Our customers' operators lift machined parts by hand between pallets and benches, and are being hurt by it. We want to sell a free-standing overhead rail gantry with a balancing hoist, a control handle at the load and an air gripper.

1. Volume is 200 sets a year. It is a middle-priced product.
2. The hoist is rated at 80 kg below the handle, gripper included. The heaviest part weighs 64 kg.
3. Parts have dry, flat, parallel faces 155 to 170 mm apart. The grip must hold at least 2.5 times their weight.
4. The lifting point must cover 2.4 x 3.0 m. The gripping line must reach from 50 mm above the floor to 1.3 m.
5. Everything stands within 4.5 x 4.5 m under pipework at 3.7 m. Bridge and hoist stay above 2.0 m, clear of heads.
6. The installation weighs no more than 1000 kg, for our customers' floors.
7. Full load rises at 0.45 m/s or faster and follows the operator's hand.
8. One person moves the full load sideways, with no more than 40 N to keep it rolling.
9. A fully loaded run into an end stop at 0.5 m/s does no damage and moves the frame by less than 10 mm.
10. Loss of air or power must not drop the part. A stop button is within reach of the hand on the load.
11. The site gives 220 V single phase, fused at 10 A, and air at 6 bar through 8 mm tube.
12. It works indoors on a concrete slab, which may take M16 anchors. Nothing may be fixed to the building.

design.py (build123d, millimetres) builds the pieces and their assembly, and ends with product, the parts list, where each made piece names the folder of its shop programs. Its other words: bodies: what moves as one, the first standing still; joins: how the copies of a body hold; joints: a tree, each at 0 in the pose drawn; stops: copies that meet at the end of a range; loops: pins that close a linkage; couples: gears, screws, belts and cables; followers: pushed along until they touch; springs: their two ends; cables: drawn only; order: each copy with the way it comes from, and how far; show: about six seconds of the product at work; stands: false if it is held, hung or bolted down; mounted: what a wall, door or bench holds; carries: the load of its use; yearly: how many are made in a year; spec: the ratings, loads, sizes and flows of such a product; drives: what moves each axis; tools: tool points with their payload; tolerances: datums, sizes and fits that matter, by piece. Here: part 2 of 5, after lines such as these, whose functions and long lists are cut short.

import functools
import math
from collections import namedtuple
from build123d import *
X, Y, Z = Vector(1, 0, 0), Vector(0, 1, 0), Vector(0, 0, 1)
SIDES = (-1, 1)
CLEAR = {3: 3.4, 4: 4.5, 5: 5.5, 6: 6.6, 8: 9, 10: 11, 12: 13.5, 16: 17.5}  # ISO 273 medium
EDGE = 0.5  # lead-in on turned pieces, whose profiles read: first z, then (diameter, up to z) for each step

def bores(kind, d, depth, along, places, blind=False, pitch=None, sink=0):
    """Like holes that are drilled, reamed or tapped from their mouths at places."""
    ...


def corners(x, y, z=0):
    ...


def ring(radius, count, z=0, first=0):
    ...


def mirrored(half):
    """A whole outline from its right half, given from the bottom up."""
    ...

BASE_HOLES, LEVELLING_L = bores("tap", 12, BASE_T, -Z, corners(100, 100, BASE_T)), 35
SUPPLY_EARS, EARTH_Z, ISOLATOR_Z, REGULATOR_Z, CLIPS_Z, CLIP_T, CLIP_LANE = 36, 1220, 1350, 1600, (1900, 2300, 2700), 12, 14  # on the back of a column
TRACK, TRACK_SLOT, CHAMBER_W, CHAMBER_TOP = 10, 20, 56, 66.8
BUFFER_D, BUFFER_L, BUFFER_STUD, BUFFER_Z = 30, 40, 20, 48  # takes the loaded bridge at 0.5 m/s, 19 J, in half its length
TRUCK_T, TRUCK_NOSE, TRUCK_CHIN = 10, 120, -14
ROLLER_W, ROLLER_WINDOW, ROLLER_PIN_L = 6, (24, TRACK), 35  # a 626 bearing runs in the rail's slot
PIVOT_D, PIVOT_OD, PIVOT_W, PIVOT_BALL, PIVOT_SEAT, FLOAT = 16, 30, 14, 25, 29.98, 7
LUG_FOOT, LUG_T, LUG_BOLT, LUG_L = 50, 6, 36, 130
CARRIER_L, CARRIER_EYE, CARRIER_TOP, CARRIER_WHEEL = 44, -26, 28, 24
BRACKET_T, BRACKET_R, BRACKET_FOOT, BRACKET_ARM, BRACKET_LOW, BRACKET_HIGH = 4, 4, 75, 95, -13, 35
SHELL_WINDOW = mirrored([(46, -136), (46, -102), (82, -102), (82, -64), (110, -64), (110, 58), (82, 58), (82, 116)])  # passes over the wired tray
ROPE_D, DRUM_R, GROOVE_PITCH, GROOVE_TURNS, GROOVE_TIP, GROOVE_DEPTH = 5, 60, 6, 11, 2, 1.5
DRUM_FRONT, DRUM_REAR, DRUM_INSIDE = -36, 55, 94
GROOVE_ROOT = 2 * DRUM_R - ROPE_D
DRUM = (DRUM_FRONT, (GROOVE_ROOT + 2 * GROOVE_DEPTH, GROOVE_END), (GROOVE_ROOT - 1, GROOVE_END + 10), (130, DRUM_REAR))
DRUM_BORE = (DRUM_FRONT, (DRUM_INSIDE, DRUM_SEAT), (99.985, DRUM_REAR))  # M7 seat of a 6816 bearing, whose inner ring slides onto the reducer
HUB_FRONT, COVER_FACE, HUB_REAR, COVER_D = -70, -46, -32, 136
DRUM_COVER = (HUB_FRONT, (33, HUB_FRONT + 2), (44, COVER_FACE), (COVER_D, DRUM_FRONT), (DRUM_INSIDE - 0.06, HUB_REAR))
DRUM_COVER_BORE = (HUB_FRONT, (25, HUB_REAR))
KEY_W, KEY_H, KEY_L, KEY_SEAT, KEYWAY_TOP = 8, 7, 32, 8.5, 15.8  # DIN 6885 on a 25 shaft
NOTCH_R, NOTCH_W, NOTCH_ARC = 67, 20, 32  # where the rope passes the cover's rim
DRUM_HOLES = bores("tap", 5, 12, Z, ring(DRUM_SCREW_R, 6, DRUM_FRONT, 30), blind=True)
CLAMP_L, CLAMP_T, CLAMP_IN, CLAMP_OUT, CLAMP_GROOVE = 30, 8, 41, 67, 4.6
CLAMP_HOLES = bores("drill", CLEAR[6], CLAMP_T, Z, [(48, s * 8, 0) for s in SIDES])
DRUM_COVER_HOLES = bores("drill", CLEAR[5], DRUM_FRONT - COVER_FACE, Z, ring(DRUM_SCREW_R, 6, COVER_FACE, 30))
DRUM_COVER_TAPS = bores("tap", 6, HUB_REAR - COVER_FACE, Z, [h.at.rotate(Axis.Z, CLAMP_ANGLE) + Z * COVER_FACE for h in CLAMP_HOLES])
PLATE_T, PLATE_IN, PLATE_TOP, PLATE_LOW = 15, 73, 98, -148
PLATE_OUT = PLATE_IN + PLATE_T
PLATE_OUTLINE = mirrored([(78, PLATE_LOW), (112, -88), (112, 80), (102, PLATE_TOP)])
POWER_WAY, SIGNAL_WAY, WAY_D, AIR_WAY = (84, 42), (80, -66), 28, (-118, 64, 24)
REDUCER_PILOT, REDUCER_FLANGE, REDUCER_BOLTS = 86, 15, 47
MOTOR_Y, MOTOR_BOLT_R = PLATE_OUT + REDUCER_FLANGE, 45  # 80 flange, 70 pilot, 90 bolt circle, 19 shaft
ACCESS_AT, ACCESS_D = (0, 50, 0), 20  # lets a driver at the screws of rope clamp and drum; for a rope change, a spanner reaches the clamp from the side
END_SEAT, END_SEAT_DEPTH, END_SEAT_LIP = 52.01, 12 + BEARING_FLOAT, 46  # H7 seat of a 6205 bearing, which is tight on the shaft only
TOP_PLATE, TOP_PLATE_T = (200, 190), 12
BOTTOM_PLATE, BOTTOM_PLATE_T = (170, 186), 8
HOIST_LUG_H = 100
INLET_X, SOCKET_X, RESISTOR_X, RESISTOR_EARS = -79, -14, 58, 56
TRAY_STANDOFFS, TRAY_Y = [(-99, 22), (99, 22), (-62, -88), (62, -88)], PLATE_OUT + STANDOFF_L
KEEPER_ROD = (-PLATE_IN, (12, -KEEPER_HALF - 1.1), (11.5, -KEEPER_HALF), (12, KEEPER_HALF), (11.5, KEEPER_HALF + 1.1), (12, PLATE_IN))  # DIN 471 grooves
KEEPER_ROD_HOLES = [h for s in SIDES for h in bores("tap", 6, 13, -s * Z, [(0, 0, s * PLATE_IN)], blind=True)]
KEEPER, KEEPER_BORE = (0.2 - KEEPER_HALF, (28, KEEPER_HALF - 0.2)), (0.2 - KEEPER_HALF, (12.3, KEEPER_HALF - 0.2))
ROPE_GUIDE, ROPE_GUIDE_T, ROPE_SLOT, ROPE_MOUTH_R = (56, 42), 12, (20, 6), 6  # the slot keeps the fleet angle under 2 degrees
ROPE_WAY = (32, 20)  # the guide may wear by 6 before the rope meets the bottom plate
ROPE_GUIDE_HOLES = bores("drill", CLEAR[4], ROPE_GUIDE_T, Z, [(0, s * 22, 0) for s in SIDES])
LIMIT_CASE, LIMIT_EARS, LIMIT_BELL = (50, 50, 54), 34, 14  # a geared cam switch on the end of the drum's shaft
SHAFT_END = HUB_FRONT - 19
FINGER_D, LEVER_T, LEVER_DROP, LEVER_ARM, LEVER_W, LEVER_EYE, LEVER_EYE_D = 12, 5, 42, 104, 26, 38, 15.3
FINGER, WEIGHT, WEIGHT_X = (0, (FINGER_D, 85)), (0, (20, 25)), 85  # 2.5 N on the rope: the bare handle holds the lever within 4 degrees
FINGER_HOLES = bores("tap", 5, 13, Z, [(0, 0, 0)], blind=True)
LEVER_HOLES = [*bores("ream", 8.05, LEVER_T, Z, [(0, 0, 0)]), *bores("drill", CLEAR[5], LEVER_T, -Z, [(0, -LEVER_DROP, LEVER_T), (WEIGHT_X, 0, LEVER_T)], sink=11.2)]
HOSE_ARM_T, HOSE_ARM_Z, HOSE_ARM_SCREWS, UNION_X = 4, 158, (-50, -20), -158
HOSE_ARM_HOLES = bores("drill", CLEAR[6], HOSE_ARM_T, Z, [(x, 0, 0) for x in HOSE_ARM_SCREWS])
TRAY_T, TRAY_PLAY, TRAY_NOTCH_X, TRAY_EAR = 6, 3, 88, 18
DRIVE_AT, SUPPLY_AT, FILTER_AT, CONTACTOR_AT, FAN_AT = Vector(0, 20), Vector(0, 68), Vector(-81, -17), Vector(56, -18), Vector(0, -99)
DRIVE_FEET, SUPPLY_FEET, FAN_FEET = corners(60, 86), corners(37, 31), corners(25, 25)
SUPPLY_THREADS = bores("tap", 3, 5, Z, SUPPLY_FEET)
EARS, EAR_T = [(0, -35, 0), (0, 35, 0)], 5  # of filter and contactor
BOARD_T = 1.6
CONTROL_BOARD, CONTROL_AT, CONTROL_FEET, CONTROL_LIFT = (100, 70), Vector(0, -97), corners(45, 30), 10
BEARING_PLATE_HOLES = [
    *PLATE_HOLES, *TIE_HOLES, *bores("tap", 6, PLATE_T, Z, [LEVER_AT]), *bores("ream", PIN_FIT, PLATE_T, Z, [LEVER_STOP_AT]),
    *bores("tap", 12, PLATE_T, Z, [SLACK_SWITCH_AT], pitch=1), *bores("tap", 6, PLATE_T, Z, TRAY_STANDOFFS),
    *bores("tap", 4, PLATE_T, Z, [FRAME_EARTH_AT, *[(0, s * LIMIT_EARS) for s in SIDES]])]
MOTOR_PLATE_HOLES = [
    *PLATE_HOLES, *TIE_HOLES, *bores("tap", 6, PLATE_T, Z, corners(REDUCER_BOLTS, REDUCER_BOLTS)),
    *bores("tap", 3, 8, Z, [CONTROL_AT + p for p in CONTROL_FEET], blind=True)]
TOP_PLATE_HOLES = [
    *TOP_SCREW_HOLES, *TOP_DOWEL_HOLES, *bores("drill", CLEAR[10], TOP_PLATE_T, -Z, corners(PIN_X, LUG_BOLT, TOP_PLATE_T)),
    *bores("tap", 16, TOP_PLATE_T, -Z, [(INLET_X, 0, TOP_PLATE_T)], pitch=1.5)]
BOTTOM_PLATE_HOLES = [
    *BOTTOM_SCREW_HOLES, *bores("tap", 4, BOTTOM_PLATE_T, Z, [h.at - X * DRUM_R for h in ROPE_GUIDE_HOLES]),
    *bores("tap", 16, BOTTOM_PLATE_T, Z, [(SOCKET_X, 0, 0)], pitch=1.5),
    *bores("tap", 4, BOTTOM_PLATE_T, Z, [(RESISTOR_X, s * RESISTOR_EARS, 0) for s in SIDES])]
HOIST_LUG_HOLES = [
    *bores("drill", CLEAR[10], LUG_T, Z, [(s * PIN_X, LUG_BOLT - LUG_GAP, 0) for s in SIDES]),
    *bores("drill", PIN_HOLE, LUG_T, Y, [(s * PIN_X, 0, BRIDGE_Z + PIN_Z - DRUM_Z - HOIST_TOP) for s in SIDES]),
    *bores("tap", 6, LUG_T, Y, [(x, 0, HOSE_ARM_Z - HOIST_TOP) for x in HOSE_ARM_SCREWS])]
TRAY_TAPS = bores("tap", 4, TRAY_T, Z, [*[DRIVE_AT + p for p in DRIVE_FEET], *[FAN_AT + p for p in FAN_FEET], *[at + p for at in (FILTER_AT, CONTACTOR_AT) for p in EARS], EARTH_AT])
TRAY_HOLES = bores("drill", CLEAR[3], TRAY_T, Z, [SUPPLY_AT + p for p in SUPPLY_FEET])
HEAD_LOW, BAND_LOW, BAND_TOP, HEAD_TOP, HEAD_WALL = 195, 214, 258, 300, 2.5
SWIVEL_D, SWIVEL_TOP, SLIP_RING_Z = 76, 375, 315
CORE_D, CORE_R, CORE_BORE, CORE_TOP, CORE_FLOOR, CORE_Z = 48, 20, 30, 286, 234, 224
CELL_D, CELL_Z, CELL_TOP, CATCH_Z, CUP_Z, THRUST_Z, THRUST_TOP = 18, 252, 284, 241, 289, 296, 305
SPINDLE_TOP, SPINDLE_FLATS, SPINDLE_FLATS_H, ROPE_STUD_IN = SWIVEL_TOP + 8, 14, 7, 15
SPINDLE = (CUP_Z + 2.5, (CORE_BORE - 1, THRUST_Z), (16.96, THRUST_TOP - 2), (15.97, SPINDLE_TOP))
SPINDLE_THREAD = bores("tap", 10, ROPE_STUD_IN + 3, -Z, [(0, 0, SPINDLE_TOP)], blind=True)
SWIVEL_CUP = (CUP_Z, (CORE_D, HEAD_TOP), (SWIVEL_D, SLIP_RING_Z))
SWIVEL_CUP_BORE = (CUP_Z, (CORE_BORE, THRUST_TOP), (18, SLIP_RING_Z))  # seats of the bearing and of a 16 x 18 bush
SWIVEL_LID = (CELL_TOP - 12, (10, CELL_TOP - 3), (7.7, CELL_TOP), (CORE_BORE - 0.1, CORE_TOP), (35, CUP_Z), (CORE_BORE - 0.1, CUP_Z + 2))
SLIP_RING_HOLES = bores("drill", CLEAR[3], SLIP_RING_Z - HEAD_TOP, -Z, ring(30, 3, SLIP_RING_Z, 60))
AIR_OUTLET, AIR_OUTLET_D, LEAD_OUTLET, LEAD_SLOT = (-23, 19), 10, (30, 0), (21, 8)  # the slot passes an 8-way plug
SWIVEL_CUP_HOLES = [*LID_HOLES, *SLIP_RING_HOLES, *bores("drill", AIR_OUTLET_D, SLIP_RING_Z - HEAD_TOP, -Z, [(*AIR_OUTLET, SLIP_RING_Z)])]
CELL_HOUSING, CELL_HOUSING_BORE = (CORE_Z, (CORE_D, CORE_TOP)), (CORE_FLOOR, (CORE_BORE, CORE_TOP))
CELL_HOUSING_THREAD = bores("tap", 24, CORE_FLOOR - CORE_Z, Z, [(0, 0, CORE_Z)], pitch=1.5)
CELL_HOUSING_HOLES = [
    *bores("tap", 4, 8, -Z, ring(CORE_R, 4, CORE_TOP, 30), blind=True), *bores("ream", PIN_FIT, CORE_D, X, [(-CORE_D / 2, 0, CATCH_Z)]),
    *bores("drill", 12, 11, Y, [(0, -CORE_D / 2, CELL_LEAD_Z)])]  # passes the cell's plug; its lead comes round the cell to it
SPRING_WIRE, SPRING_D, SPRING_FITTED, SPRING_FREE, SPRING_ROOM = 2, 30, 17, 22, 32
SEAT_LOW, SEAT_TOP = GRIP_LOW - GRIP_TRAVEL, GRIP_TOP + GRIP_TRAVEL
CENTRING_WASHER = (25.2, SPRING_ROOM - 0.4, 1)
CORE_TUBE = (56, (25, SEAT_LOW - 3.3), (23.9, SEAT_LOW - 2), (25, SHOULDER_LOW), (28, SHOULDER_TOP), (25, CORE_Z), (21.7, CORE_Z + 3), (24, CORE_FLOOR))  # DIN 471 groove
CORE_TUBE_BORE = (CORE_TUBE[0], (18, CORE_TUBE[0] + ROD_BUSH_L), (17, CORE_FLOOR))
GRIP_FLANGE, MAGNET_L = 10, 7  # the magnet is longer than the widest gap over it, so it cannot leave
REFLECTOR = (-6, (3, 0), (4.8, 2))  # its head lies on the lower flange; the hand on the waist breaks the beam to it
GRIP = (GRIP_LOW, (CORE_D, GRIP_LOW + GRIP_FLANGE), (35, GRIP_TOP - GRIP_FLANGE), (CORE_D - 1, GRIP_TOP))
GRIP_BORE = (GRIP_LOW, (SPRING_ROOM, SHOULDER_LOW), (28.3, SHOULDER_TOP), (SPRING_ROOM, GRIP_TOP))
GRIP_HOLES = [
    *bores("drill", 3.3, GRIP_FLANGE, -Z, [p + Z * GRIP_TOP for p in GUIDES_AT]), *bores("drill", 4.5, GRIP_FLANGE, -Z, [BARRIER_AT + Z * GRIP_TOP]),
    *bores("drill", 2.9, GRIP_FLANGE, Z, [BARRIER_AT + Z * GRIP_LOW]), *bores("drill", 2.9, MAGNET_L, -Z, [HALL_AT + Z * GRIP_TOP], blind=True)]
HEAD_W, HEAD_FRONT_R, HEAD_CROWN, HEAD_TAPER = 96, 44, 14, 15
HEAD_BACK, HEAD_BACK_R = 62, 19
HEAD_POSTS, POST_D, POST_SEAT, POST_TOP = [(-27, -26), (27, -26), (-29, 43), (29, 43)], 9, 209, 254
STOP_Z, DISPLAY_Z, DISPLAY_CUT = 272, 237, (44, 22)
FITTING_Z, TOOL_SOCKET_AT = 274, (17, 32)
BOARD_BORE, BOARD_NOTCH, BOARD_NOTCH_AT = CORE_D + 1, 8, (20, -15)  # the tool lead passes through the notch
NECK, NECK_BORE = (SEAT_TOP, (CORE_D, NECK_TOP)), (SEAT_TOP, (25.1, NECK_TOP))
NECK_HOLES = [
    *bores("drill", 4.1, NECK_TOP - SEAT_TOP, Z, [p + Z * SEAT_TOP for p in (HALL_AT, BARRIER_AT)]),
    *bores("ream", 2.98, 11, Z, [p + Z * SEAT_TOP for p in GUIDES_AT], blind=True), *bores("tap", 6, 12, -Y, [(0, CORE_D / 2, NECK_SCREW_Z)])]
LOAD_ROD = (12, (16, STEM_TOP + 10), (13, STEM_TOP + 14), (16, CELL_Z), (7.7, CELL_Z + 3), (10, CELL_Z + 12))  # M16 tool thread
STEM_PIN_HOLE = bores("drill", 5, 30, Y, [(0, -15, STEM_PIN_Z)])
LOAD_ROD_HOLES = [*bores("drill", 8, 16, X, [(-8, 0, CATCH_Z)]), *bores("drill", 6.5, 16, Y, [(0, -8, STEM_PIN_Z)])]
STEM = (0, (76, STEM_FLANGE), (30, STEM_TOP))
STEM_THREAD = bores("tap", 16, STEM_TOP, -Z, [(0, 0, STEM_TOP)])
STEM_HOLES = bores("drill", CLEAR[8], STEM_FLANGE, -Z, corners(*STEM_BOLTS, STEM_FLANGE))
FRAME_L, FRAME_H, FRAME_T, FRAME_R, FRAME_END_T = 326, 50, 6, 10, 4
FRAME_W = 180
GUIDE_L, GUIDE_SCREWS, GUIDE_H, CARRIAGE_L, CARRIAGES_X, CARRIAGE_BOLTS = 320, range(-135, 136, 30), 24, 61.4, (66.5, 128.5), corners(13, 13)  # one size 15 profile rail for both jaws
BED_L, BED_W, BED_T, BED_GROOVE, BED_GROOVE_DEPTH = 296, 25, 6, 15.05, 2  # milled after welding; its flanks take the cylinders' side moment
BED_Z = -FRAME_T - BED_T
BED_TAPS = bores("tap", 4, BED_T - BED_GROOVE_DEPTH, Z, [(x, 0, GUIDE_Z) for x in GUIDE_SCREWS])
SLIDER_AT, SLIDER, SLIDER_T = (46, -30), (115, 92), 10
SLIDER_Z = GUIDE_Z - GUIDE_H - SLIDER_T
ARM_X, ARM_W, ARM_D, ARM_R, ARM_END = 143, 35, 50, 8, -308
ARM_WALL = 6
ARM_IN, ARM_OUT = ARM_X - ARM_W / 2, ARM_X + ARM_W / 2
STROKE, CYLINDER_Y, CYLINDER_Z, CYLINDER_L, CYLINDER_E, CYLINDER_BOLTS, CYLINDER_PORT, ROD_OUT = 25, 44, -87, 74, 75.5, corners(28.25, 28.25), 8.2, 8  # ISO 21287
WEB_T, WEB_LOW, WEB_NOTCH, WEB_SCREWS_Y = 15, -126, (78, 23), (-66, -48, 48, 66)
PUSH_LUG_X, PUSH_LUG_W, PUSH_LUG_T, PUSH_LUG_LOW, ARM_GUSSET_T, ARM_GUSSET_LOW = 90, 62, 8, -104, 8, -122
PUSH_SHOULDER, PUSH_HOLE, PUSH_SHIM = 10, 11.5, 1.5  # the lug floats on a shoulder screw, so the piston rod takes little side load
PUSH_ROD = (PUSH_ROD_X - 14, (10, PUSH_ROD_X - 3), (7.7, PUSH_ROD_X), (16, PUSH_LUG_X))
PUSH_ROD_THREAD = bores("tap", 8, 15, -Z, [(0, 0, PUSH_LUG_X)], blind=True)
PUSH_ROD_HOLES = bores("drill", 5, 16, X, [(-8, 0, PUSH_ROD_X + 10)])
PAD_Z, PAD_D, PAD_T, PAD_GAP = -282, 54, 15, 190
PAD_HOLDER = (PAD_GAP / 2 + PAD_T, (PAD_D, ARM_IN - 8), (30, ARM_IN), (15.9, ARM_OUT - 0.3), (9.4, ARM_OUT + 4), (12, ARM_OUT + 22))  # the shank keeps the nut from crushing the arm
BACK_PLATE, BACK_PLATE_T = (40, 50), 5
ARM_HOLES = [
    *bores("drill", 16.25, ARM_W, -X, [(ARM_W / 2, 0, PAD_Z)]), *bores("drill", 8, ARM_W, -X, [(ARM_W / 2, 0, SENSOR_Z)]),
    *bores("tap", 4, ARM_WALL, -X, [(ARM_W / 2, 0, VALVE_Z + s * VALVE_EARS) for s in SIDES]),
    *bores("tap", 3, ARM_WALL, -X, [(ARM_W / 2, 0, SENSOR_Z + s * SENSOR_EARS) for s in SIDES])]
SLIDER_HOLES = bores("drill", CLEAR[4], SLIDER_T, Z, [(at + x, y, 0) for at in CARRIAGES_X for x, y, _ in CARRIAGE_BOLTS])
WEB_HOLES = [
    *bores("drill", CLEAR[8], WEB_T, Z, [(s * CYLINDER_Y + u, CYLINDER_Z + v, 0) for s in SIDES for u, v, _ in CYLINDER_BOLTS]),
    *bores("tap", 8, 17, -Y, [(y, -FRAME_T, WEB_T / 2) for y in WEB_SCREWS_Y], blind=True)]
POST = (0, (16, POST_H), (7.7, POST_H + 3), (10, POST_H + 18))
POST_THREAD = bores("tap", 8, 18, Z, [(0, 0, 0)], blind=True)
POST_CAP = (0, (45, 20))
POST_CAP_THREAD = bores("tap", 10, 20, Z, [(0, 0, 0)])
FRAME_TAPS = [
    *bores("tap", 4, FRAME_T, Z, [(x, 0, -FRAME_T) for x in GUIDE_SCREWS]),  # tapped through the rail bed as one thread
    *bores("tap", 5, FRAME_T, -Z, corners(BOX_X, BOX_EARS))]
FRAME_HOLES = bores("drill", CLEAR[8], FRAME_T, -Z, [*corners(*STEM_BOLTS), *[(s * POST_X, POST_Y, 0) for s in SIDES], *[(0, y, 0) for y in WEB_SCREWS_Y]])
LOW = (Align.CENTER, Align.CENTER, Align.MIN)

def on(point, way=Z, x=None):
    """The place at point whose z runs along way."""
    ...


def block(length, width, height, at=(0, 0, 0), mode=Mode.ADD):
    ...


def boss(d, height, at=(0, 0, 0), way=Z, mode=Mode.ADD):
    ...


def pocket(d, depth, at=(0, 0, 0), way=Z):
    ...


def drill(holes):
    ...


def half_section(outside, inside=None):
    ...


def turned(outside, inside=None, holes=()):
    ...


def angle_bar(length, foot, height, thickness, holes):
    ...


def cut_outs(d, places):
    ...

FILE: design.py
# ================================================================ Hoist frame and drum
def frame_plate_outline():
    with BuildSketch() as outline:
        Polygon(*PLATE_OUTLINE, align=None)
        fillet(outline.vertices(), 4)
        cut_outs(WAY_D, [POWER_WAY, (-POWER_WAY[0], POWER_WAY[1]), SIGNAL_WAY])
        with Locations((0, AIR_WAY[0])):
            SlotOverall(*AIR_WAY[1:], mode=Mode.SUBTRACT)
    return outline.sketch


def make_motor_plate():
    with BuildPart() as plate:
        extrude(frame_plate_outline(), PLATE_T)
        pocket(REDUCER_PILOT, PLATE_T)
        chamfer(plate.edges(Select.LAST).filter_by(GeomType.CIRCLE).sort_by(Axis.Z)[0], EDGE)
        drill(MOTOR_PLATE_HOLES)
    return plate.part


def make_bearing_plate():
    with BuildPart() as plate:
        extrude(frame_plate_outline(), PLATE_T)
        pocket(END_SEAT, END_SEAT_DEPTH)
        chamfer(plate.edges(Select.LAST).filter_by(GeomType.CIRCLE).sort_by(Axis.Z)[0], EDGE)
        pocket(END_SEAT_LIP, PLATE_T)
        pocket(ACCESS_D, PLATE_T, ACCESS_AT)
        drill(BEARING_PLATE_HOLES)
    return plate.part


def make_top_plate():
    with BuildPart() as plate:
        with BuildSketch():
            RectangleRounded(*TOP_PLATE, 6)
        extrude(amount=TOP_PLATE_T)
        drill(TOP_PLATE_HOLES)
    return plate.part


def make_bottom_plate():
    with BuildPart() as plate:
        with BuildSketch():
            RectangleRounded(*BOTTOM_PLATE, 6)
            with Locations((-DRUM_R, 0)):
                SlotOverall(*ROPE_WAY, rotation=90, mode=Mode.SUBTRACT)
        extrude(amount=BOTTOM_PLATE_T)
        drill(BOTTOM_PLATE_HOLES)
    return plate.part


def make_hoist_lug():
    return angle_bar(LUG_L, LUG_FOOT, HOIST_LUG_H, LUG_T, HOIST_LUG_HOLES)


def make_hose_arm():
    with BuildPart() as arm:
        with BuildSketch():
            SlotCenterPoint(((UNION_X + HOSE_ARM_SCREWS[1]) / 2, 0), (UNION_X, 0), 24)
            cut_outs(14.2, [(UNION_X, 0)])
        extrude(amount=HOSE_ARM_T)
        drill(HOSE_ARM_HOLES)
    return arm.part


def groove_turn():
    root, flank = GROOVE_ROOT / 2, GROOVE_DEPTH + 0.1
    with BuildPart() as groove:
        with BuildLine():
            Helix(GROOVE_PITCH, GROOVE_PITCH, root, lefthand=True)
        with BuildSketch(Plane.XZ):
            Polygon((root, -GROOVE_TIP / 2), (root + flank, -GROOVE_TIP / 2 - flank), (root + flank, GROOVE_TIP / 2 + flank), (root, GROOVE_TIP / 2), align=None)
        sweep(is_frenet=True)
    return groove.part


def make_drum():
    turn = groove_turn()
    with BuildPart() as drum:
        revolve(half_section(DRUM, DRUM_BORE), Axis.Z)
        for k in range(-1, GROOVE_TURNS + 1):
            with Locations((0, 0, DRUM_FRONT + (k - 0.5) * GROOVE_PITCH)):
                add(turn, mode=Mode.SUBTRACT)
        drill(DRUM_HOLES)
    return drum.part


def make_drum_cover():
    with BuildPart() as cover:
        revolve(half_section(DRUM_COVER, DRUM_COVER_BORE), Axis.Z)
        block(KEYWAY_TOP, KEY_W, HUB_REAR - HUB_FRONT, (KEYWAY_TOP / 2, 0, HUB_FRONT), Mode.SUBTRACT)
        with BuildSketch(Plane.XY.offset(COVER_FACE)):
            with BuildLine(mode=Mode.PRIVATE):
                arc = CenterArc((0, 0), NOTCH_R, -NOTCH_ARC / 2, NOTCH_ARC)
            SlotArc(arc, NOTCH_W)
        extrude(amount=DRUM_FRONT - COVER_FACE, mode=Mode.SUBTRACT)
        drill(DRUM_COVER_HOLES + DRUM_COVER_TAPS)
    return cover.part


def make_rope_clamp():
    with BuildPart() as clamp:
        block(CLAMP_OUT - CLAMP_IN, CLAMP_L, CLAMP_T, ((CLAMP_IN + CLAMP_OUT) / 2, 0, 0))
        block(ROPE_D + 1, CLAMP_L, CLAMP_GROOVE, (DRUM_R, 0, CLAMP_T - CLAMP_GROOVE), Mode.SUBTRACT)
        drill(CLAMP_HOLES)
    return clamp.part


def make_keeper_rod():
    return turned(KEEPER_ROD, holes=KEEPER_ROD_HOLES)


def make_keeper_roller():
    return turned(KEEPER, KEEPER_BORE)


def make_rope_guide():
    with BuildPart() as guide:
        with BuildSketch():
            SlotOverall(*ROPE_GUIDE, rotation=90)
            SlotOverall(*ROPE_SLOT, rotation=90, mode=Mode.SUBTRACT)
        extrude(amount=ROPE_GUIDE_T)
        fillet(guide.faces().sort_by(Axis.Z)[0].inner_wires()[0].edges(), ROPE_MOUTH_R)
        drill(ROPE_GUIDE_HOLES)
    return guide.part


def make_slack_lever():
    """The weight on the long arm leans the finger on the rope; when the rope goes slack the arm drops off its switch."""
    w = LEVER_W / 2
    with BuildPart() as lever:
        with BuildSketch() as outline:
            Polygon((-w, -LEVER_DROP - w), (w, -LEVER_DROP - w), (w, -w), (LEVER_ARM, -w), (LEVER_ARM, w), (-w, w), align=None)
            fillet(outline.vertices(), 6)
            cut_outs(LEVER_EYE_D, [(LEVER_EYE, 0)])
        extrude(amount=LEVER_T)
        drill(LEVER_HOLES)
    return lever.part


def make_slack_finger():
    return turned(FINGER, holes=FINGER_HOLES)


def make_slack_weight():
    return turned(WEIGHT, holes=FINGER_HOLES)


def make_electronics_tray():
    with BuildPart() as tray:
        with BuildSketch() as outline:
            Polygon(*SHELL_WINDOW, align=None)
            offset(amount=-TRAY_PLAY, kind=Kind.INTERSECTION)
            for s, side in zip(SIDES, (Align.MAX, Align.MIN)):  # the drive's leads pass below and above this ear
                with Locations((TRAY_NOTCH_X, TRAY_STANDOFFS[1][1] + s * TRAY_EAR / 2)):
                    Rectangle(30, 90, align=(Align.MIN, side), mode=Mode.SUBTRACT)
            fillet(outline.vertices(), 3)
            cut_outs(CLEAR[6], TRAY_STANDOFFS)
            cut_outs(57, [FAN_AT])
        extrude(amount=TRAY_T)
        drill(TRAY_TAPS + TRAY_HOLES)
    return tray.part


def make_control_board():
    with BuildPart() as board:
        with BuildSketch():
            RectangleRounded(*CONTROL_BOARD, 3)
            cut_outs(3.2, CONTROL_FEET)
        extrude(amount=BOARD_T)
    return board.part


# ================================================================ Handle
def make_swivel_lid():
    return turned(SWIVEL_LID)


def lead_slot(z):
    with BuildSketch(Plane.XY.offset(z)) as slot, Locations(LEAD_OUTLET):
        SlotOverall(*LEAD_SLOT, rotation=90)
    return slot.sketch


def make_swivel_cup():
    with BuildPart() as cup:
        revolve(half_section(SWIVEL_CUP, SWIVEL_CUP_BORE), Axis.Z)
        extrude(lead_slot(HEAD_TOP), SLIP_RING_Z - HEAD_TOP, mode=Mode.SUBTRACT)
        drill(SWIVEL_CUP_HOLES)
    return cup.part


def make_spindle():
    """Its flats hold it while the rope stud's lock nut is tightened."""
    with BuildPart() as spindle:
        revolve(half_section(SPINDLE), Axis.Z)
        for s in SIDES:
            block(20, 4, SPINDLE_FLATS_H, (0, s * (SPINDLE_FLATS / 2 + 2), SPINDLE_TOP - SPINDLE_FLATS_H), Mode.SUBTRACT)
        drill(SPINDLE_THREAD)
    return spindle.part


def make_cell_housing():
    return turned(CELL_HOUSING, CELL_HOUSING_BORE, CELL_HOUSING_THREAD + CELL_HOUSING_HOLES)


def make_core_tube():
    return turned(CORE_TUBE, CORE_TUBE_BORE)


def make_load_rod():
    return turned(LOAD_ROD, holes=LOAD_ROD_HOLES)


def make_neck():
    return turned(NECK, NECK_BORE, NECK_HOLES)


def make_grip_sleeve():
    return turned(GRIP, GRIP_BORE, GRIP_HOLES)


def make_centring_washer():
    return make_sleeve(*CENTRING_WASHER)


def make_grip_spring():
    with BuildPart() as spring:
        boss(SPRING_D, SPRING_FITTED)
        pocket(SPRING_D - 2 * SPRING_WIRE, SPRING_FITTED)
    return spring.part


def head_outline(z, inset=0):
    with BuildSketch(Plane.XY.offset(z)) as outline:
        Polygon(*mirrored([(HEAD_W / 2 - inset, inset - HEAD_W / 2), (HEAD_W / 2 - inset, HEAD_BACK - inset)]), align=None)
        fillet(outline.vertices().group_by(Axis.Y)[0], HEAD_FRONT_R - inset)
        fillet(outline.vertices().group_by(Axis.Y)[-1], HEAD_BACK_R - inset)
    return outline.sketch


def make_head_top():
    with BuildPart() as room:
        extrude(head_outline(BAND_TOP, HEAD_WALL), HEAD_TOP - BAND_TOP - HEAD_WALL)
        fillet(room.edges().group_by(Axis.Z)[-1], HEAD_CROWN - HEAD_WALL)
    with BuildPart() as top:
        extrude(head_outline(BAND_TOP), HEAD_TOP - BAND_TOP)
        fillet(top.edges().group_by(Axis.Z)[-1], HEAD_CROWN)
        add(room.part, mode=Mode.SUBTRACT)
        for x, y in HEAD_POSTS:
            boss(POST_D, HEAD_TOP - POST_TOP - 2, (x, y, POST_TOP))
            pocket(4, 7, (x, y, POST_TOP))  # for an M3 heat-set insert
        for d, (x, y) in ((CORE_D + 0.6, (0, 0)), (AIR_OUTLET_D + 3, AIR_OUTLET), *[(h.d, (h.at.X, h.at.Y)) for h in SLIP_RING_HOLES]):
            pocket(d, 2 * HEAD_WALL, (x, y, HEAD_TOP), -Z)
        block(2 * LEAD_SLOT[1], LEAD_SLOT[0], 2 * HEAD_WALL, (LEAD_OUTLET[0] - LEAD_SLOT[1] / 2, 0, HEAD_TOP - 2 * HEAD_WALL), Mode.SUBTRACT)
        pocket(16.2, HEAD_WALL, (0, HEAD_BACK, STOP_Z), -Y)
        pocket(10.4, HEAD_WALL, (-HEAD_W / 2, AIR_OUTLET[1], FITTING_Z), X)
    return top.part


def make_head_band():
    board = BAND_LOW + BOARD_T
    with BuildPart() as band:
        extrude(head_outline(BAND_LOW, -1), BAND_TOP - BAND_LOW)
        chamfer(band.edges().filter_by(Plane.XY), 1)
        extrude(head_outline(BAND_LOW, HEAD_WALL), BAND_TOP - BAND_LOW, mode=Mode.SUBTRACT)
        for x, y in HEAD_POSTS:
            reach = 17.5 if y > 0 else 13.5
            boss(POST_D - 2, POST_TOP - board, (x, y, board))
            block(reach, 2, 20, (x + math.copysign(reach / 2, x), y, POST_TOP - 20))
            pocket(CLEAR[3], POST_TOP - board, (x, y, board))
        with Locations((0, HEAD_BACK, DISPLAY_Z)):
            Box(DISPLAY_CUT[0], 3 * HEAD_WALL, DISPLAY_CUT[1], mode=Mode.SUBTRACT)
    return band.part


def make_head_base():
    middle = (HEAD_LOW + BAND_LOW) / 2
    with BuildPart() as skin:
        loft([head_outline(HEAD_LOW, HEAD_TAPER), head_outline(middle, HEAD_TAPER / 3), head_outline(BAND_LOW)])
    with BuildPart() as room:
        loft([head_outline(HEAD_LOW + HEAD_WALL, HEAD_TAPER + 0.5), head_outline(middle, HEAD_TAPER / 3 + 3), head_outline(BAND_LOW, HEAD_WALL)])
        for x, y in HEAD_POSTS:
            pocket(POST_D, BAND_LOW - HEAD_LOW, (x, y, HEAD_LOW))
    with BuildPart() as base:
        add(skin.part)
        add(room.part, mode=Mode.SUBTRACT)
        for x, y in HEAD_POSTS:
            pocket(6.2, POST_SEAT - HEAD_LOW, (x, y, HEAD_LOW))
            pocket(CLEAR[3], BAND_LOW - HEAD_LOW, (x, y, HEAD_LOW))
        pocket(CORE_D + 0.6, HEAD_WALL, (0, 0, HEAD_LOW))
        pocket(8.4, HEAD_WALL, (*TOOL_SOCKET_AT, HEAD_LOW))
    return base.part


def make_handle_board():
    with BuildPart() as board:
        extrude(head_outline(0, HEAD_WALL + 1), BOARD_T)
        pocket(BOARD_BORE, BOARD_T)
        pocket(BOARD_NOTCH, BOARD_T, BOARD_NOTCH_AT)
        for at in HEAD_POSTS:
            pocket(3.2, BOARD_T, at)
    return board.part


# ================================================================ Gripper
def make_tool_stem():
    return turned(STEM, holes=STEM_THREAD + STEM_HOLES + STEM_PIN_HOLE)


def frame_section(inset=0):
    with BuildSketch() as section:
        Polygon(*mirrored([(FRAME_W / 2 - inset, -FRAME_H), (FRAME_W / 2 - inset, -inset)]), align=None)
        fillet(section.vertices().group_by(Axis.Y)[-1], FRAME_R + FRAME_T - inset)
    return section.sketch


def make_gripper_frame():
    with BuildPart() as frame:
        extrude(Plane.YZ * frame_section(), FRAME_L / 2, both=True)
        extrude(Plane.YZ * frame_section(FRAME_T), FRAME_L / 2, both=True, mode=Mode.SUBTRACT)
        drill(FRAME_HOLES + FRAME_TAPS)
    return frame.part


def make_rail_bed():
    with BuildPart() as bed:
        block(BED_L, BED_W, BED_T, (0, 0, BED_Z))
        block(BED_L, BED_GROOVE, BED_GROOVE_DEPTH, (0, 0, BED_Z), Mode.SUBTRACT)
        drill(BED_TAPS)
    return bed.part


def make_frame_end():
    with BuildPart() as end:
        extrude(frame_section(), FRAME_END_T)
    return end.part


def make_cylinder_web():
    half, notch = FRAME_W / 2 - FRAME_T - 1, WEB_NOTCH[0] / 2
    with BuildPart() as web:
        with BuildSketch() as outline:
            Polygon(*mirrored([(half, WEB_LOW), (half, -FRAME_T - FRAME_R), (half - FRAME_R, -FRAME_T), (notch, -FRAME_T), (notch, -FRAME_T - WEB_NOTCH[1])]), align=None)
            fillet(outline.vertices().sort_by(Axis.Y)[:4], 5)
            cut_outs(22, [(s * CYLINDER_Y, CYLINDER_Z) for s in SIDES])
        extrude(amount=WEB_T)
        drill(WEB_HOLES)
    return web.part


def make_slider_plate():
    with BuildPart() as plate:
        with BuildSketch(), Locations(SLIDER_AT):
            RectangleRounded(*SLIDER, 4, align=Align.MIN)
        extrude(amount=SLIDER_T)
        drill(SLIDER_HOLES)
    return plate.part

def make_gripper_arm():
    with BuildPart() as arm:
        with BuildSketch(Plane.XY.offset(ARM_END)):
            RectangleRounded(ARM_W, ARM_D, ARM_R)
            offset(amount=-ARM_WALL, mode=Mode.SUBTRACT)
        extrude(amount=SLIDER_Z - ARM_END)
        drill(ARM_HOLES)
    return arm.part


def make_arm_gusset():
    with BuildPart() as gusset:
        with BuildSketch():
            Polygon((PUSH_LUG_X + PUSH_LUG_T, PUSH_LUG_LOW), (ARM_IN, ARM_GUSSET_LOW), (ARM_IN, SLIDER_Z), (PUSH_LUG_X + PUSH_LUG_T, SLIDER_Z), align=None)
        extrude(amount=ARM_GUSSET_T)
    return gusset.part


def make_push_lug():
    with BuildPart() as lug:
        with BuildSketch() as outline:
            with Locations((-ARM_GUSSET_T / 2, PUSH_LUG_LOW)):
                Rectangle(PUSH_LUG_W, SLIDER_Z - PUSH_LUG_LOW, align=Align.MIN)
            fillet(outline.vertices().group_by(Axis.Y)[0].sort_by(Axis.X)[-1], 10)
            cut_outs(PUSH_HOLE, [(CYLINDER_Y, CYLINDER_Z)])
        extrude(amount=PUSH_LUG_T)
    return lug.part


def make_push_rod():
    return turned(PUSH_ROD, holes=PUSH_ROD_THREAD + PUSH_ROD_HOLES)


def make_pad_holder():
    return turned(PAD_HOLDER)


def make_pad():
    with BuildPart() as pad:
        boss(PAD_D, PAD_T)
    return pad.part


def make_pad_back_plate():
    with BuildPart() as plate:
        with BuildSketch():
            RectangleRounded(*BACK_PLATE, 4)
            cut_outs(CLEAR[12], [(0, 0)])
        extrude(amount=BACK_PLATE_T)
    return plate.part


def make_post():
    return turned(POST, holes=POST_THREAD)


def make_post_cap():
    return turned(POST_CAP, holes=POST_CAP_THREAD)


# ================================================================ Standard parts
HEXAGON = {6: (10, 4, 5.2, 3.2), 8: (13, 5.3, 6.8, 4), 10: (16, 6.4, 8.4, 5), 12: (18, 7.5, 10.8, 6), 16: (24, 10, 14.8, 8)}  # flats, head, nut, thin nut
SOCKET_HEAD = {3: (5.5, 2.5), 4: (7, 3), 5: (8.5, 4), 6: (10, 5), 8: (13, 6), 10: (16, 8)}  # head, key
BUTTON_HEAD = {3: (5.7, 1.65, 2), 4: (7.6, 2.2, 2.5), 5: (9.5, 2.75, 3), 6: (10.5, 3.3, 4)}  # head, height, key
WASHER = {4: (4.3, 9, 0.8), 6: (6.4, 12, 1.6), 8: (8.4, 16, 1.6), 12: (13, 24, 2.5), 16: (17, 30, 3)}

# Bolts are 8.8 and socket screws 12.9. In hoist, handle and gripper, every metal thread that has no lock nut or pin takes medium thread locker.
FASTENERS = {
    "Anchor washer": "ISO7089 M16", "Anchor nut": "ISO4032 M16", "Levelling screw": f"ISO4017 M12x{LEVELLING_L}", "Levelling nut": "ISO4035 M12",
    "Header bolt": "ISO4017 M16x50", "Header washer": "ISO7089 M16", "Header nut": "ISO4032 M16",
    "Beam bolt": "ISO4017 M12x40", "Beam washer": "ISO7089 M12", "Beam nut": "ISO4032 M12",
    "Hanger bolt": "ISO4017 M12x80", "Claw bolt": "ISO4017 M12x80", "Claw nut": "ISO7040 M12",
    "End plate screw": "ISO7380 M5x16", "Buffer bolt": "ISO4762 M10x100", "Buffer nut": "ISO7040 M10", "Slot bolt": "ISO4017 M8x12", "Wire nut": "ISO4032 M8",
    "Rail stop screw": "ISO7380 M5x16", "Striker screw": "ISO10642 M4x12", "Pivot washer": "ISO7089 M12", "Pivot nut": "ISO7040 M12", "Column screw": "ISO4762 M6x12", "Clip screw": "ISO4762 M6x20",
    "Drop pin": "ISO2338 10x40", "Truck bolt": "ISO4017 M16x45", "Truck nut": "ISO7040 M16", "Bridge lug bolt": "ISO4017 M12x25",
    "Hoist lug bolt": "ISO4017 M10x35", "Hoist lug nut": "ISO7040 M10", "Top plate screw": "ISO4762 M8x30", "Frame dowel": "ISO2338 6x20", "Bottom plate screw": "ISO10642 M6x20",
    "Reducer screw": "ISO4762 M6x30", "Motor screw": "ISO4762 M5x20", "Coupling screw": "ISO4026 M6x12", "Drum screw": "ISO4762 M5x20", "Rope clamp screw": "ISO4017 M6x16", "Tie screw": "ISO4762 M6x25",
    "Rope guide screw": "ISO7380 M4x20", "Lever screw": "ISO10642 M5x16", "Lever stop pin": "ISO2338 6x20", "Hose arm screw": "ISO4762 M6x10", "Resistor screw": "ISO4762 M4x8",
    "Tray screw": "ISO4762 M6x16", "Shell screw": "ISO4762 M6x16", "Shell washer": "ISO7089 M6", "Cap screw": "ISO7380 M3x8", "Shell insert": "INSERT M3x4",
    "Unit screw": "ISO4762 M4x10", "Supply screw": "ISO7380 M3x10", "Fan screw": "ISO4762 M4x30", "Earth screw": "ISO4762 M4x6", "Board screw": "ISO7380 M3x6",
    "Limit drive screw": "ISO4762 M10x16", "Limit switch screw": "ISO4762 M4x14",
    "Rope lock nut": "ISO4035 M10", "Lid screw": "ISO10642 M4x35", "Slip ring screw": "ISO4762 M3x25", "Stem lock nut": "ISO4035 M16",
    "Catch pin": "ISO2338 6x45", "Head screw": "ISO4762 M3x50", "Head insert": "INSERT M3x4", "Neck set screw": "ISO4026 M6x10",
    "Slip ring set screw": "ISO4026 M4x10", "Grip magnet": f"MAGNET 3x{MAGNET_L}", "Stem bolt": "ISO4762 M8x25", "Stem nut": "ISO7040 M8",
    "Guide screw": "ISO4762 M4x18", "Slider screw": "ISO4762 M4x14", "Cylinder screw": "ISO4762 M8x25", "Web screw": "ISO4762 M8x20", "Pad nut": "ISO7040 M12",
    "Valve screw": "ISO4762 M4x8", "Sensor screw": "ISO7380 M3x16", "Post screw": "ISO4762 M8x20", "Box screw": "ISO4762 M5x8",
}


def hexagon(flats, height, z=0):
    """A hexagon with its corners turned off."""
    with BuildPart(mode=Mode.PRIVATE) as head:
        with BuildSketch(Plane.XY.offset(z)):
            RegularPolygon(flats / 2, 6, major_radius=False)
        extrude(amount=height)
        with BuildSketch(Plane.XZ):
            r, c = 0.49 * flats, min(0.07 * flats, 0.3 * height)
            Polygon((0, z), (r, z), (1.2 * r, z + c), (1.2 * r, z + height - c), (r, z + height), (0, z + height), align=None)
        revolve(axis=Axis.Z, mode=Mode.INTERSECT)
    add(head.part)


def key_socket(flats, top, depth):
    with BuildSketch(Plane.XY.offset(top)) as socket:
        RegularPolygon(flats / 2, 6, major_radius=False)
    extrude(socket.sketch, -depth, mode=Mode.SUBTRACT)


def make_sleeve(bore, outside, height):
    with BuildPart() as sleeve:
        boss(outside, height)
        pocket(bore, height)
    return sleeve.part


@functools.cache
def make_fastener(name):
    standard, size = name.split()
    d, length = [*map(int, size.lstrip("M").split("x")), 0][:2]
    with BuildPart() as part:
        if standard in ("ISO4017", "ISO4762", "ISO7380", "ISO10642", "ISO4026"):
            boss(d, length, way=-Z)
            chamfer(part.edges().sort_by(Axis.Z)[0], min(0.12 * d, 0.6))
        if standard == "ISO4017":
            hexagon(*HEXAGON[d][:2])
        elif standard == "ISO4762":
            boss(SOCKET_HEAD[d][0], d)
            chamfer(part.edges().sort_by(Axis.Z)[-1], 0.1 * d)
            key_socket(SOCKET_HEAD[d][1], d, 0.55 * d)
        elif standard == "ISO7380":
            head, height, key = BUTTON_HEAD[d]
            boss(head, height)
            fillet(part.edges().sort_by(Axis.Z)[-1], 0.85 * height)
            key_socket(key, height, 0.6 * height)
        elif standard == "ISO10642":
            Cone(d / 2, 1.115 * d, 0.615 * d, align=(Align.CENTER, Align.CENTER, Align.MAX))
            key_socket(BUTTON_HEAD[d][2], 0, 0.44 * d)
        elif standard == "ISO4026":
            key_socket(d / 2, 0, 0.6 * d)
        elif standard in ("ISO4032", "ISO4035", "ISO7040"):
            flats, _, full, thin = HEXAGON[d]
            hexagon(flats, thin if standard == "ISO4035" else full)
            if standard == "ISO7040":
                with Locations((0, 0, full)):
                    Cone(0.47 * flats, 0.4 * flats, 0.3 * d, align=LOW)
            pocket(d, 2 * d)
        elif standard == "ISO7089":
            add(make_sleeve(*WASHER[d]))
        elif standard == "INSERT":
            boss(d + 1, length, way=-Z)
            pocket(d, length, way=-Z)
        else:
            boss(d, length)
            chamfer(part.edges().filter_by(GeomType.CIRCLE), 0.1 * d if standard == "ISO2338" else 0.2)
    return part.part


def make_panel_nut(d, flats, height):
    with BuildPart() as nut:
        hexagon(flats, height)
        pocket(d, height)
    return nut.part


def make_floor_anchor():
    # Only what stands out of the concrete, in which 125 more are bonded
    return turned((0, (16, 45)))


def make_circlip(groove, width, thickness):
    """DIN 471, as it sits in its groove."""
    r = groove / 2
    with BuildPart() as clip:
        with BuildSketch():
            Circle(r + width)
            with Locations((0, -r - width / 2)):
                RectangleRounded(5.4 * width, 2.6 * width, 0.7 * width)
                Rectangle(1.8 * width, 4 * width, mode=Mode.SUBTRACT)
            cut_outs(0.8 * width, [(s * 1.8 * width, -r - 0.9 * width) for s in SIDES])
            Circle(r, mode=Mode.SUBTRACT)
        extrude(amount=thickness)
    return clip.part


def make_slot_nut():
    with BuildPart() as nut:
        with BuildSketch(Plane.YZ):
            Polygon(*mirrored([(4.4, -6.4), (6.75, -4), (6.75, -0.3), (6.3, 0), (3.9, 0), (3.9, 1.2)]), align=None)
        extrude(amount=11, both=True)
        Hole(4)
    return nut.part


def make_swage_stud(d, thread, rope):
    with BuildPart() as stud:
        boss(d, thread)
        boss(1.1 * d, 4.5 * d, (0, 0, thread))
        chamfer(stud.edges().sort_by(Axis.Z)[-1], 1)
        pocket(rope + 0.2, 3 * d, (0, 0, thread + 4.5 * d), -Z)
    return stud.part


def make_hose_grommet():
    return turned((-2, (13.4, 0), (12, BRACKET_T), (16, BRACKET_T + 2)), (-2, (8.4, BRACKET_T + 2)))


def make_festoon_carrier():
    with BuildPart() as carrier:
        with BuildSketch(Plane.XZ) as web:
            Polygon(*mirrored([(7, CARRIER_EYE), (7, -10), (CARRIER_L / 2, 0), (CARRIER_L / 2, CARRIER_TOP)]), align=None)
            fillet(web.vertices(), 3)
        extrude(amount=4, both=True)
        block(30, TRACK_SLOT - 0.8, TRACK, (0, 0, -1))
        block(30, TRACK_SLOT + 12, 3, (0, 0, -3.4))
        for s in SIDES:
            boss(8, 23, (0, 0, TRACK + CARRIER_WHEEL / 2), s * Y)
            boss(CARRIER_WHEEL, 10, (0, s * 12, TRACK + CARRIER_WHEEL / 2), s * Y)
        boss(20, 16, (-8, 0, CARRIER_EYE), X)
        pocket(9, 16, (-8, 0, CARRIER_EYE), X)
    return carrier.part


def cased(size, radius, ears, ear_hole, ear_t):
    """A unit's case on a base with two screw ears along y."""
    with BuildSketch() as outline:
        RectangleRounded(*size[:2], radius)
    extrude(outline.sketch, size[2])
    with BuildSketch() as base:
        SlotCenterToCenter(2 * ears, 2.4 * ear_hole, rotation=90)
        cut_outs(ear_hole, [(0, s * ears) for s in SIDES])
    extrude(base.sketch, ear_t)


def make_buffer():
    with BuildPart() as buffer:
        boss(BUFFER_D, BUFFER_L)
        fillet(buffer.edges().sort_by(Axis.Z)[-1], 3)
        boss(8, BUFFER_STUD, way=-Z)
    return buffer.part


def make_roller_pin():
    return turned((0, (6, ROLLER_PIN_L)), holes=bores("tap", 4, 6, -Z, [(0, 0, ROLLER_PIN_L)], blind=True))


def make_pivot_inner_ring():
    with BuildPart() as inner:
        Sphere(PIVOT_BALL / 2)
        Cylinder(PIVOT_BALL, PIVOT_W, mode=Mode.INTERSECT)
        Hole(PIVOT_D / 2)
    return inner.part


def make_pivot_outer_ring():
    with BuildPart() as outer:
        Cylinder(PIVOT_OD / 2, TRUCK_T)
        chamfer(outer.edges().filter_by(GeomType.CIRCLE), 0.3)
        Sphere(PIVOT_BALL / 2 + 0.04, mode=Mode.SUBTRACT)
    return outer.part


def make_cable_clip():
    with BuildPart() as clip:
        block(20, 2 * CLIP_LANE + 16, CLIP_T)
        fillet(clip.edges().filter_by(Axis.X).group_by(Axis.Z)[-1], 4)
        pocket(CLEAR[6], CLIP_T)
        for s in SIDES:
            pocket(8.2, 20, (-10, s * CLIP_LANE, CLIP_T / 2), X)
    return clip.part


def make_junction_box():
    with BuildPart() as box:
        cased((90, 56, 56), 6, SUPPLY_EARS, CLEAR[6], BRACKET_T)
        for s in SIDES:
            boss(19, 18, (s * 45, 0, 25), s * X)
        boss(40, 6, (0, 0, 56))
        block(10, 40, 12, (0, 0, 62))
    return box.part


def make_filter_regulator():
    with BuildPart() as unit:
        cased((32, 44, 42), 4, SUPPLY_EARS, CLEAR[6], BRACKET_T)
        boss(32, 42, (-16, 0, 22), -X)
        boss(28, 34, (16, 0, 22), X)
        boss(14, 12, (0, 0, 42))
    return unit.part


def make_bulkhead_elbow(tube, leg_tube, thread, length):
    """A push-in union through a panel; its leg points to -y."""
    body = tube + 6
    with BuildPart() as elbow:
        boss(thread, length, way=-Z)
        hexagon(thread + 3, 4)
        boss(body, body, (0, 0, 4))
        boss(body - 1, 2 * body, (0, body / 2, 4 + body), -Y)
        pocket(tube + 0.2, length + 4 + body, (0, 0, -length))
        pocket(leg_tube + 0.2, 1.7 * body, (0, -1.5 * body, 4 + body), Y)
    return elbow.part


MOTOR_THREADS = bores("tap", 5, 13, -Z, ring(MOTOR_BOLT_R, 4, MOTOR_Y, 45))
COUPLING_THREAD = bores("tap", 6, 14, Y, [(0, -22, MOTOR_Y - 10)])
CENTRE_THREAD = bores("tap", 10, 19, Z, [(0, 0, SHAFT_END)])  # DIN 332


def make_reducer_shell():
    with BuildPart() as shell:
        revolve(half_section((HUB_REAR + 4, (79, DRUM_REAR - 12), (79.99, DRUM_REAR), (REDUCER_PILOT, PLATE_OUT + 1))), Axis.Z)
        with BuildSketch(Plane.XY.offset(PLATE_OUT)):
            RectangleRounded(108, 108, 6)
            cut_outs(CLEAR[6], corners(REDUCER_BOLTS, REDUCER_BOLTS))
        extrude(amount=REDUCER_FLANGE)
        for d, z in ((32.2, HUB_REAR), (66.2, -10), (70, MOTOR_Y - 4)):
            pocket(d, MOTOR_Y - z, (0, 0, z))
        drill(MOTOR_THREADS)
        pocket(8, 54, (0, 0, COUPLING_THREAD[0].at.Z), -Y)
    return shell.part


def make_drum_key():
    with BuildPart() as key:
        with BuildSketch():
            SlotOverall(KEY_L, KEY_W)
        extrude(amount=KEY_H)
    return key.part


KEY_AT = on((KEY_SEAT, 0, (HUB_FRONT + HUB_REAR) / 2), X, Z)


def make_reducer_carrier():
    clip = HUB_FRONT - 15
    with BuildPart() as carrier:
        revolve(half_section((SHAFT_END, (25, clip - 1.3), (23.9, clip), (25.01, HUB_REAR), (32, -9.9), (66, 50))), Axis.Z)
        add(KEY_AT * make_drum_key(), mode=Mode.SUBTRACT)
        drill(CENTRE_THREAD)
    return carrier.part


def make_reducer_coupling():
    with BuildPart() as coupling:
        revolve(half_section((50.2, (66, 62), (44, MOTOR_Y - 5))), Axis.Z)
        pocket(19, 32, (0, 0, MOTOR_Y - 5), -Z)
        block(12.3, 6, 32, (6.15, 0, MOTOR_Y - 37), Mode.SUBTRACT)
        drill(COUPLING_THREAD)
    return coupling.part


def motor_case(low, high):
    with BuildSketch(Plane.XY.offset(low)) as outline:
        RectangleRounded(80, 80, 4)
        cut_outs(22, ring(MOTOR_BOLT_R + 5, 4, first=45))
    extrude(outline.sketch, high - low)


def make_motor_stator():
    with BuildPart() as stator:
        with BuildSketch():
            RectangleRounded(80, 80, 6)
            cut_outs(6, ring(MOTOR_BOLT_R, 4, first=45))
        extrude(amount=9)
        motor_case(9, 82)
        boss(70, 3, way=-Z)
        block(34, 22, 15, (0, -47, 62))
        pocket(19.2, 9, (0, 0, -3))
        pocket(42.6, 76, (0, 0, 6))
    return stator.part


def make_motor_rotor():
    with BuildPart() as rotor:
        revolve(half_section((-35, (19, 6.1), (42, 81.9), (12, 122))), Axis.Z)
        block(12, 6, 22, (6, 0, -32))
    return rotor.part


def make_motor_brake():
    with BuildPart() as brake:
        motor_case(82, 114)
        pocket(12.2, 32, (0, 0, 82))
    return brake.part


def make_motor_encoder():
    with BuildPart() as encoder:
        boss(70, 23, (0, 0, 114))
        fillet(encoder.edges().sort_by(Axis.Z)[-1], 4)
        block(28, 20, 13, (0, -42, 117))
        pocket(12.2, 9, (0, 0, 114))
    return encoder.part


def make_shoulder_screw(d, length):
    thread, thread_l, head, head_h = {8: (6, 11, 13, 5.5), 10: (8, 13, 16, 7), 16: (12, 18, 24, 11)}[d]  # ISO 7379
    with BuildPart() as screw:
        revolve(half_section((-thread_l, (thread, 0), (d - 0.03, length), (head, length + head_h))), Axis.Z)
        key_socket(d / 2, length + head_h, 0.6 * head_h)
    return screw.part


def make_limit_switch_case():
    with BuildPart() as case:
        cased(LIMIT_CASE, 6, LIMIT_EARS, CLEAR[4], 4)
        boss(END_SEAT_LIP - 0.2, 2, way=-Z)
        pocket(40, LIMIT_BELL + 2, (0, 0, -2))
        pocket(10.1, 20, (0, 0, LIMIT_BELL))
    return case.part


def make_limit_switch_shaft():
    """Its hexagon sticks in the head of a screw in the drum's shaft."""
    with BuildPart() as shaft:
        boss(10, 20, (0, 0, LIMIT_BELL - 0.1))
        hexagon(SOCKET_HEAD[10][1] - 0.05, 9, LIMIT_BELL - 8)
    return shaft.part


def make_proximity_switch():
    return turned((0, (12, 42), (7, 46)))


def make_standoff(d, flats, length, stud):
    with BuildPart() as standoff:
        hexagon(flats, length)
        boss(d, stud, way=-Z)
        pocket(d, 2.2 * d, (0, 0, length), -Z)
    return standoff.part


def make_cable_gland(d, cap, height):
    with BuildPart() as gland:
        revolve(half_section((-8, (d, 0), (d - 0.8, 5.5), (cap, height - 5), (d + 1, height)), (-8, (d / 2 + 0.4, height))), Axis.Z)
        hexagon(d + 3, 3.5)
    return gland.part


def make_tool_air_fitting():
    with BuildPart() as fitting:
        revolve(half_section((-8, (12, 0), (10, 14)), (-8, (4.2, 14))), Axis.Z)
        hexagon(15, 5)
    return fitting.part


def make_panel_socket():
    with BuildPart() as socket:
        revolve(half_section((-14, (13, -8), (16, 0), (14, 12))), Axis.Z)
        hexagon(19, 3)
        block(2, 2, 9, (7, 0, 3))
    return socket.part


def make_coil_plug():
    with BuildPart() as plug:
        boss(19, 22, (0, 0, 3))
        fillet(plug.edges().sort_by(Axis.Z)[-1], 4)
        boss(11, 16, (0, 0, 17.6), Y)
        pocket(14, 12)
        block(2, 2, 9, (7, 0, 3), Mode.SUBTRACT)
    return plug.part


def make_mains_coupler():
    with BuildPart() as coupler:
        revolve(half_section((3, (21, 36), (16, 48))), Axis.Z)
        pocket(14, 12)
        block(2, 2, 9, (7, 0, 3), Mode.SUBTRACT)
        pocket(8.4, 10, (0, 0, 38))
    return coupler.part


def make_tool_socket():
    with BuildPart() as socket:
        revolve(half_section((-HEAD_WALL - 9, (9, -HEAD_WALL), (8, 10))), Axis.Z)
        hexagon(11, 3, -HEAD_WALL - 3)
        block(2.2, 2.1, 5, (4, 0, 5), Mode.SUBTRACT)
    return socket.part


def make_tool_plug():
    with BuildPart() as plug:
        boss(11, 20, (0, 0, 4))
        fillet(plug.edges().sort_by(Axis.Z)[-1], 2)
        boss(8, 18, (0, 0, 17), X)
        pocket(8, 10)
        block(2, 2, 4, (4, 0, 6))
    return plug.part


def make_braking_resistor():
    with BuildPart() as resistor:
        cased((30, 100, 20), 1, RESISTOR_EARS, CLEAR[4], 2)
        for x in (-10, -5, 0, 5, 10):
            block(2, 100, 3, (x, 0, 17), Mode.SUBTRACT)
    return resistor.part


def make_servo_drive():
    with BuildPart() as drive:
        block(156, 160, 48, (0, 0, 4))
        for at in DRIVE_FEET:
            block(14, 20, 4, (at[0], math.copysign(82, at[1]), 0))
            pocket(CLEAR[4], 4, at)
        for x in range(-70, -10, 8):
            block(5, 160, 26, (x, 0, 26), Mode.SUBTRACT)
        for y, length in ((22, 26), (-22, 30), (-58, 30)):
            block(3, length, 16, (79.5, y, 22))
    return drive.part


def make_power_supply():
    with BuildPart() as supply:
        block(99, 82, 30)
        block(17, 60, 14, (-41, -11, 16), Mode.SUBTRACT)
        with Locations((8.5, 0, 30)), GridLocations(9, 9, 8, 8):
            Hole(2.5, 1)
        drill(SUPPLY_THREADS)
    return supply.part


def make_mains_filter():
    with BuildPart() as unit:
        cased((45, 56, 30), 3, EARS[1][1], CLEAR[4], EAR_T)
    return unit.part


def make_contactor():
    with BuildPart() as unit:
        cased((45, 58, 36), 2, EARS[1][1], CLEAR[4], EAR_T)
        block(45, 28, 16, (0, 0, 36))
    return unit.part


def make_fan():
    with BuildPart() as fan:
        with BuildSketch():
            RectangleRounded(60, 60, 4)
            cut_outs(57, [(0, 0)])
            cut_outs(4.3, FAN_FEET)
        extrude(amount=25)
        boss(31, 23)
        with PolarLocations(21, 3):
            Box(16, 3, 3, align=LOW)
        with Locations((0, 0, 14)), PolarLocations(20, 7):
            Box(13, 17, 1.2, rotation=(45, 0, 0))
    return fan.part


def make_ring_terminal():
    with BuildPart() as terminal:
        boss(8, 0.8)
        block(4, 8, 0.8, (0, 6, 0))
        boss(5, 9, (0, 8, 2.6), Y)
        pocket(4.3, 0.8)
    return terminal.part


SLIP_RING_L, ROTOR_FLANGE, STATOR_COLLAR, INLET_R, INLET_TOP = SWIVEL_TOP - SLIP_RING_Z, 10, 8, 48, 46
STATOR_THREAD = bores("tap", 4, 12, -X, [(19, 0, SLIP_RING_L - STATOR_COLLAR / 2)])
ROTOR_THREADS = bores("tap", 3, ROTOR_FLANGE - 1, Z, [(h.at.X, h.at.Y, 0) for h in SLIP_RING_HOLES])


def make_slip_ring_rotor():
    top = SLIP_RING_L - STATOR_COLLAR - 0.2
    with BuildPart() as rotor:
        revolve(half_section((0, (SWIVEL_D, ROTOR_FLANGE), (44, top)), (0, (18, top))), Axis.Z)
        boss(AIR_OUTLET_D - 1.5, 14, AIR_OUTLET, -Z)  # push-in fitting
        pocket(4.2, 14, AIR_OUTLET, -Z)
        drill(ROTOR_THREADS)
    return rotor.part


def make_slip_ring_stator():
    low = ROTOR_FLANGE + 0.4
    with BuildPart() as stator:
        revolve(half_section((low, (SWIVEL_D, SLIP_RING_L)), (low, (44.4, SLIP_RING_L - STATOR_COLLAR), (16, SLIP_RING_L))), Axis.Z)
        for way in (-X, Y):
            boss(12, 14, way * (INLET_R - 12) + Z * 21, way)
            boss(13, 34, way * INLET_R + Z * (INLET_TOP - 34))
        drill(STATOR_THREAD + bores("drill", 4.5, SWIVEL_D / 2, X, [STATOR_THREAD[0].at]))
    return stator.part


def make_load_cell():
    height = CELL_TOP - CELL_Z
    return turned((0, (CELL_D, height)), holes=[*bores("tap", 10, 14, Z, [(0, 0, 0)]), *bores("tap", 10, 14, -Z, [(0, 0, height)])])


def make_reflector():
    return turned(REFLECTOR)


def make_grip_guide_pin():
    return turned((0, (3, 20)))


def make_probe():
    return turned((0, (4, HEAD_LOW - SEAT_TOP)))


def make_display():
    with BuildPart() as display:
        with BuildSketch():
            RectangleRounded(56, 30, 4)
        extrude(amount=2)
        block(DISPLAY_CUT[0] - 0.4, DISPLAY_CUT[1] - 0.4, 8, (0, 0, -8))
        block(26, 15, 0.6, (0, 0, 1.4), Mode.SUBTRACT)
        for s in SIDES:
            boss(10, 3.2, (s * 20.5, 0, 0))
    return display.part


def guide_section(play):
    w, waist = 7.5 + play, 5.5 + play
    with BuildSketch(Plane.YZ) as section:
        Polygon(*mirrored([(w, 0), (w, 6.8), (waist, 8.7), (waist, 10.2), (w, 12), (w, 15 + play)]), align=None)
    return section.sketch


def make_guide_rail():
    with BuildPart() as guide:
        extrude(guide_section(0), GUIDE_L / 2, both=True)
        with Locations(*[(x, 0, 15) for x in GUIDE_SCREWS]):
            CounterBoreHole(2.25, 3.75, 5.3)
    return guide.part


def make_guide_carriage():
    with BuildPart() as carriage:
        block(39.4, 34, GUIDE_H - 4.3, (0, 0, 4.3))
        block(CARRIAGE_L, 33, GUIDE_H - 5.5, (0, 0, 4.3))
        extrude(guide_section(0.1), 31, both=True, mode=Mode.SUBTRACT)
        drill(bores("tap", 4, 5, -Z, [(x, y, GUIDE_H) for x, y, _ in CARRIAGE_BOLTS]))
    return carriage.part


CYLINDER_CAP = 2 * CYLINDER_PORT
CYLINDER_PORTS = bores("tap", 9.73, 7.5, Y, [(0, -CYLINDER_E / 2, z) for z in (CYLINDER_PORT, CYLINDER_L - CYLINDER_PORT)], pitch=0.907)  # G1/8
CYLINDER_THREADS = bores("tap", 8, 16, -Z, [(x, y, CYLINDER_L) for x, y, _ in CYLINDER_BOLTS]) + CYLINDER_PORTS
PISTON_THREAD = bores("tap", 10, 16, -Z, [(0, 0, CYLINDER_L + ROD_OUT)])


def make_reed_switch():
    with BuildPart() as switch:
        with BuildSketch():
            Polygon(*mirrored([(2.5, 0), (2.95, 2.2), (2.55, 2.2), (2.55, 4.4)]), align=None)
        extrude(amount=24)
    return switch.part


def make_elbow(thread, flats, height, reach, tube):
    """A screwed elbow whose leg points to +x."""
    with BuildPart() as elbow:
        boss(thread, 6, way=-Z)
        hexagon(flats, 5)
        boss(flats - 1, height - 5, (0, 0, 5))
        boss(flats, reach + flats / 2, (-flats / 2, 0, height), X)
        pocket(tube + 0.2, reach - 4, (reach, 0, height), -X)
    return elbow.part


def make_conduit_branch():
    legs = ((X, 16), (-X, 28), (-X - Z, 28))
    with BuildPart() as branch:
        Sphere(9.5)
        for way, length in legs:
            boss(16, length, way=way)
        for way, length in legs:
            pocket(12.2, length, way=way)
    return branch.part
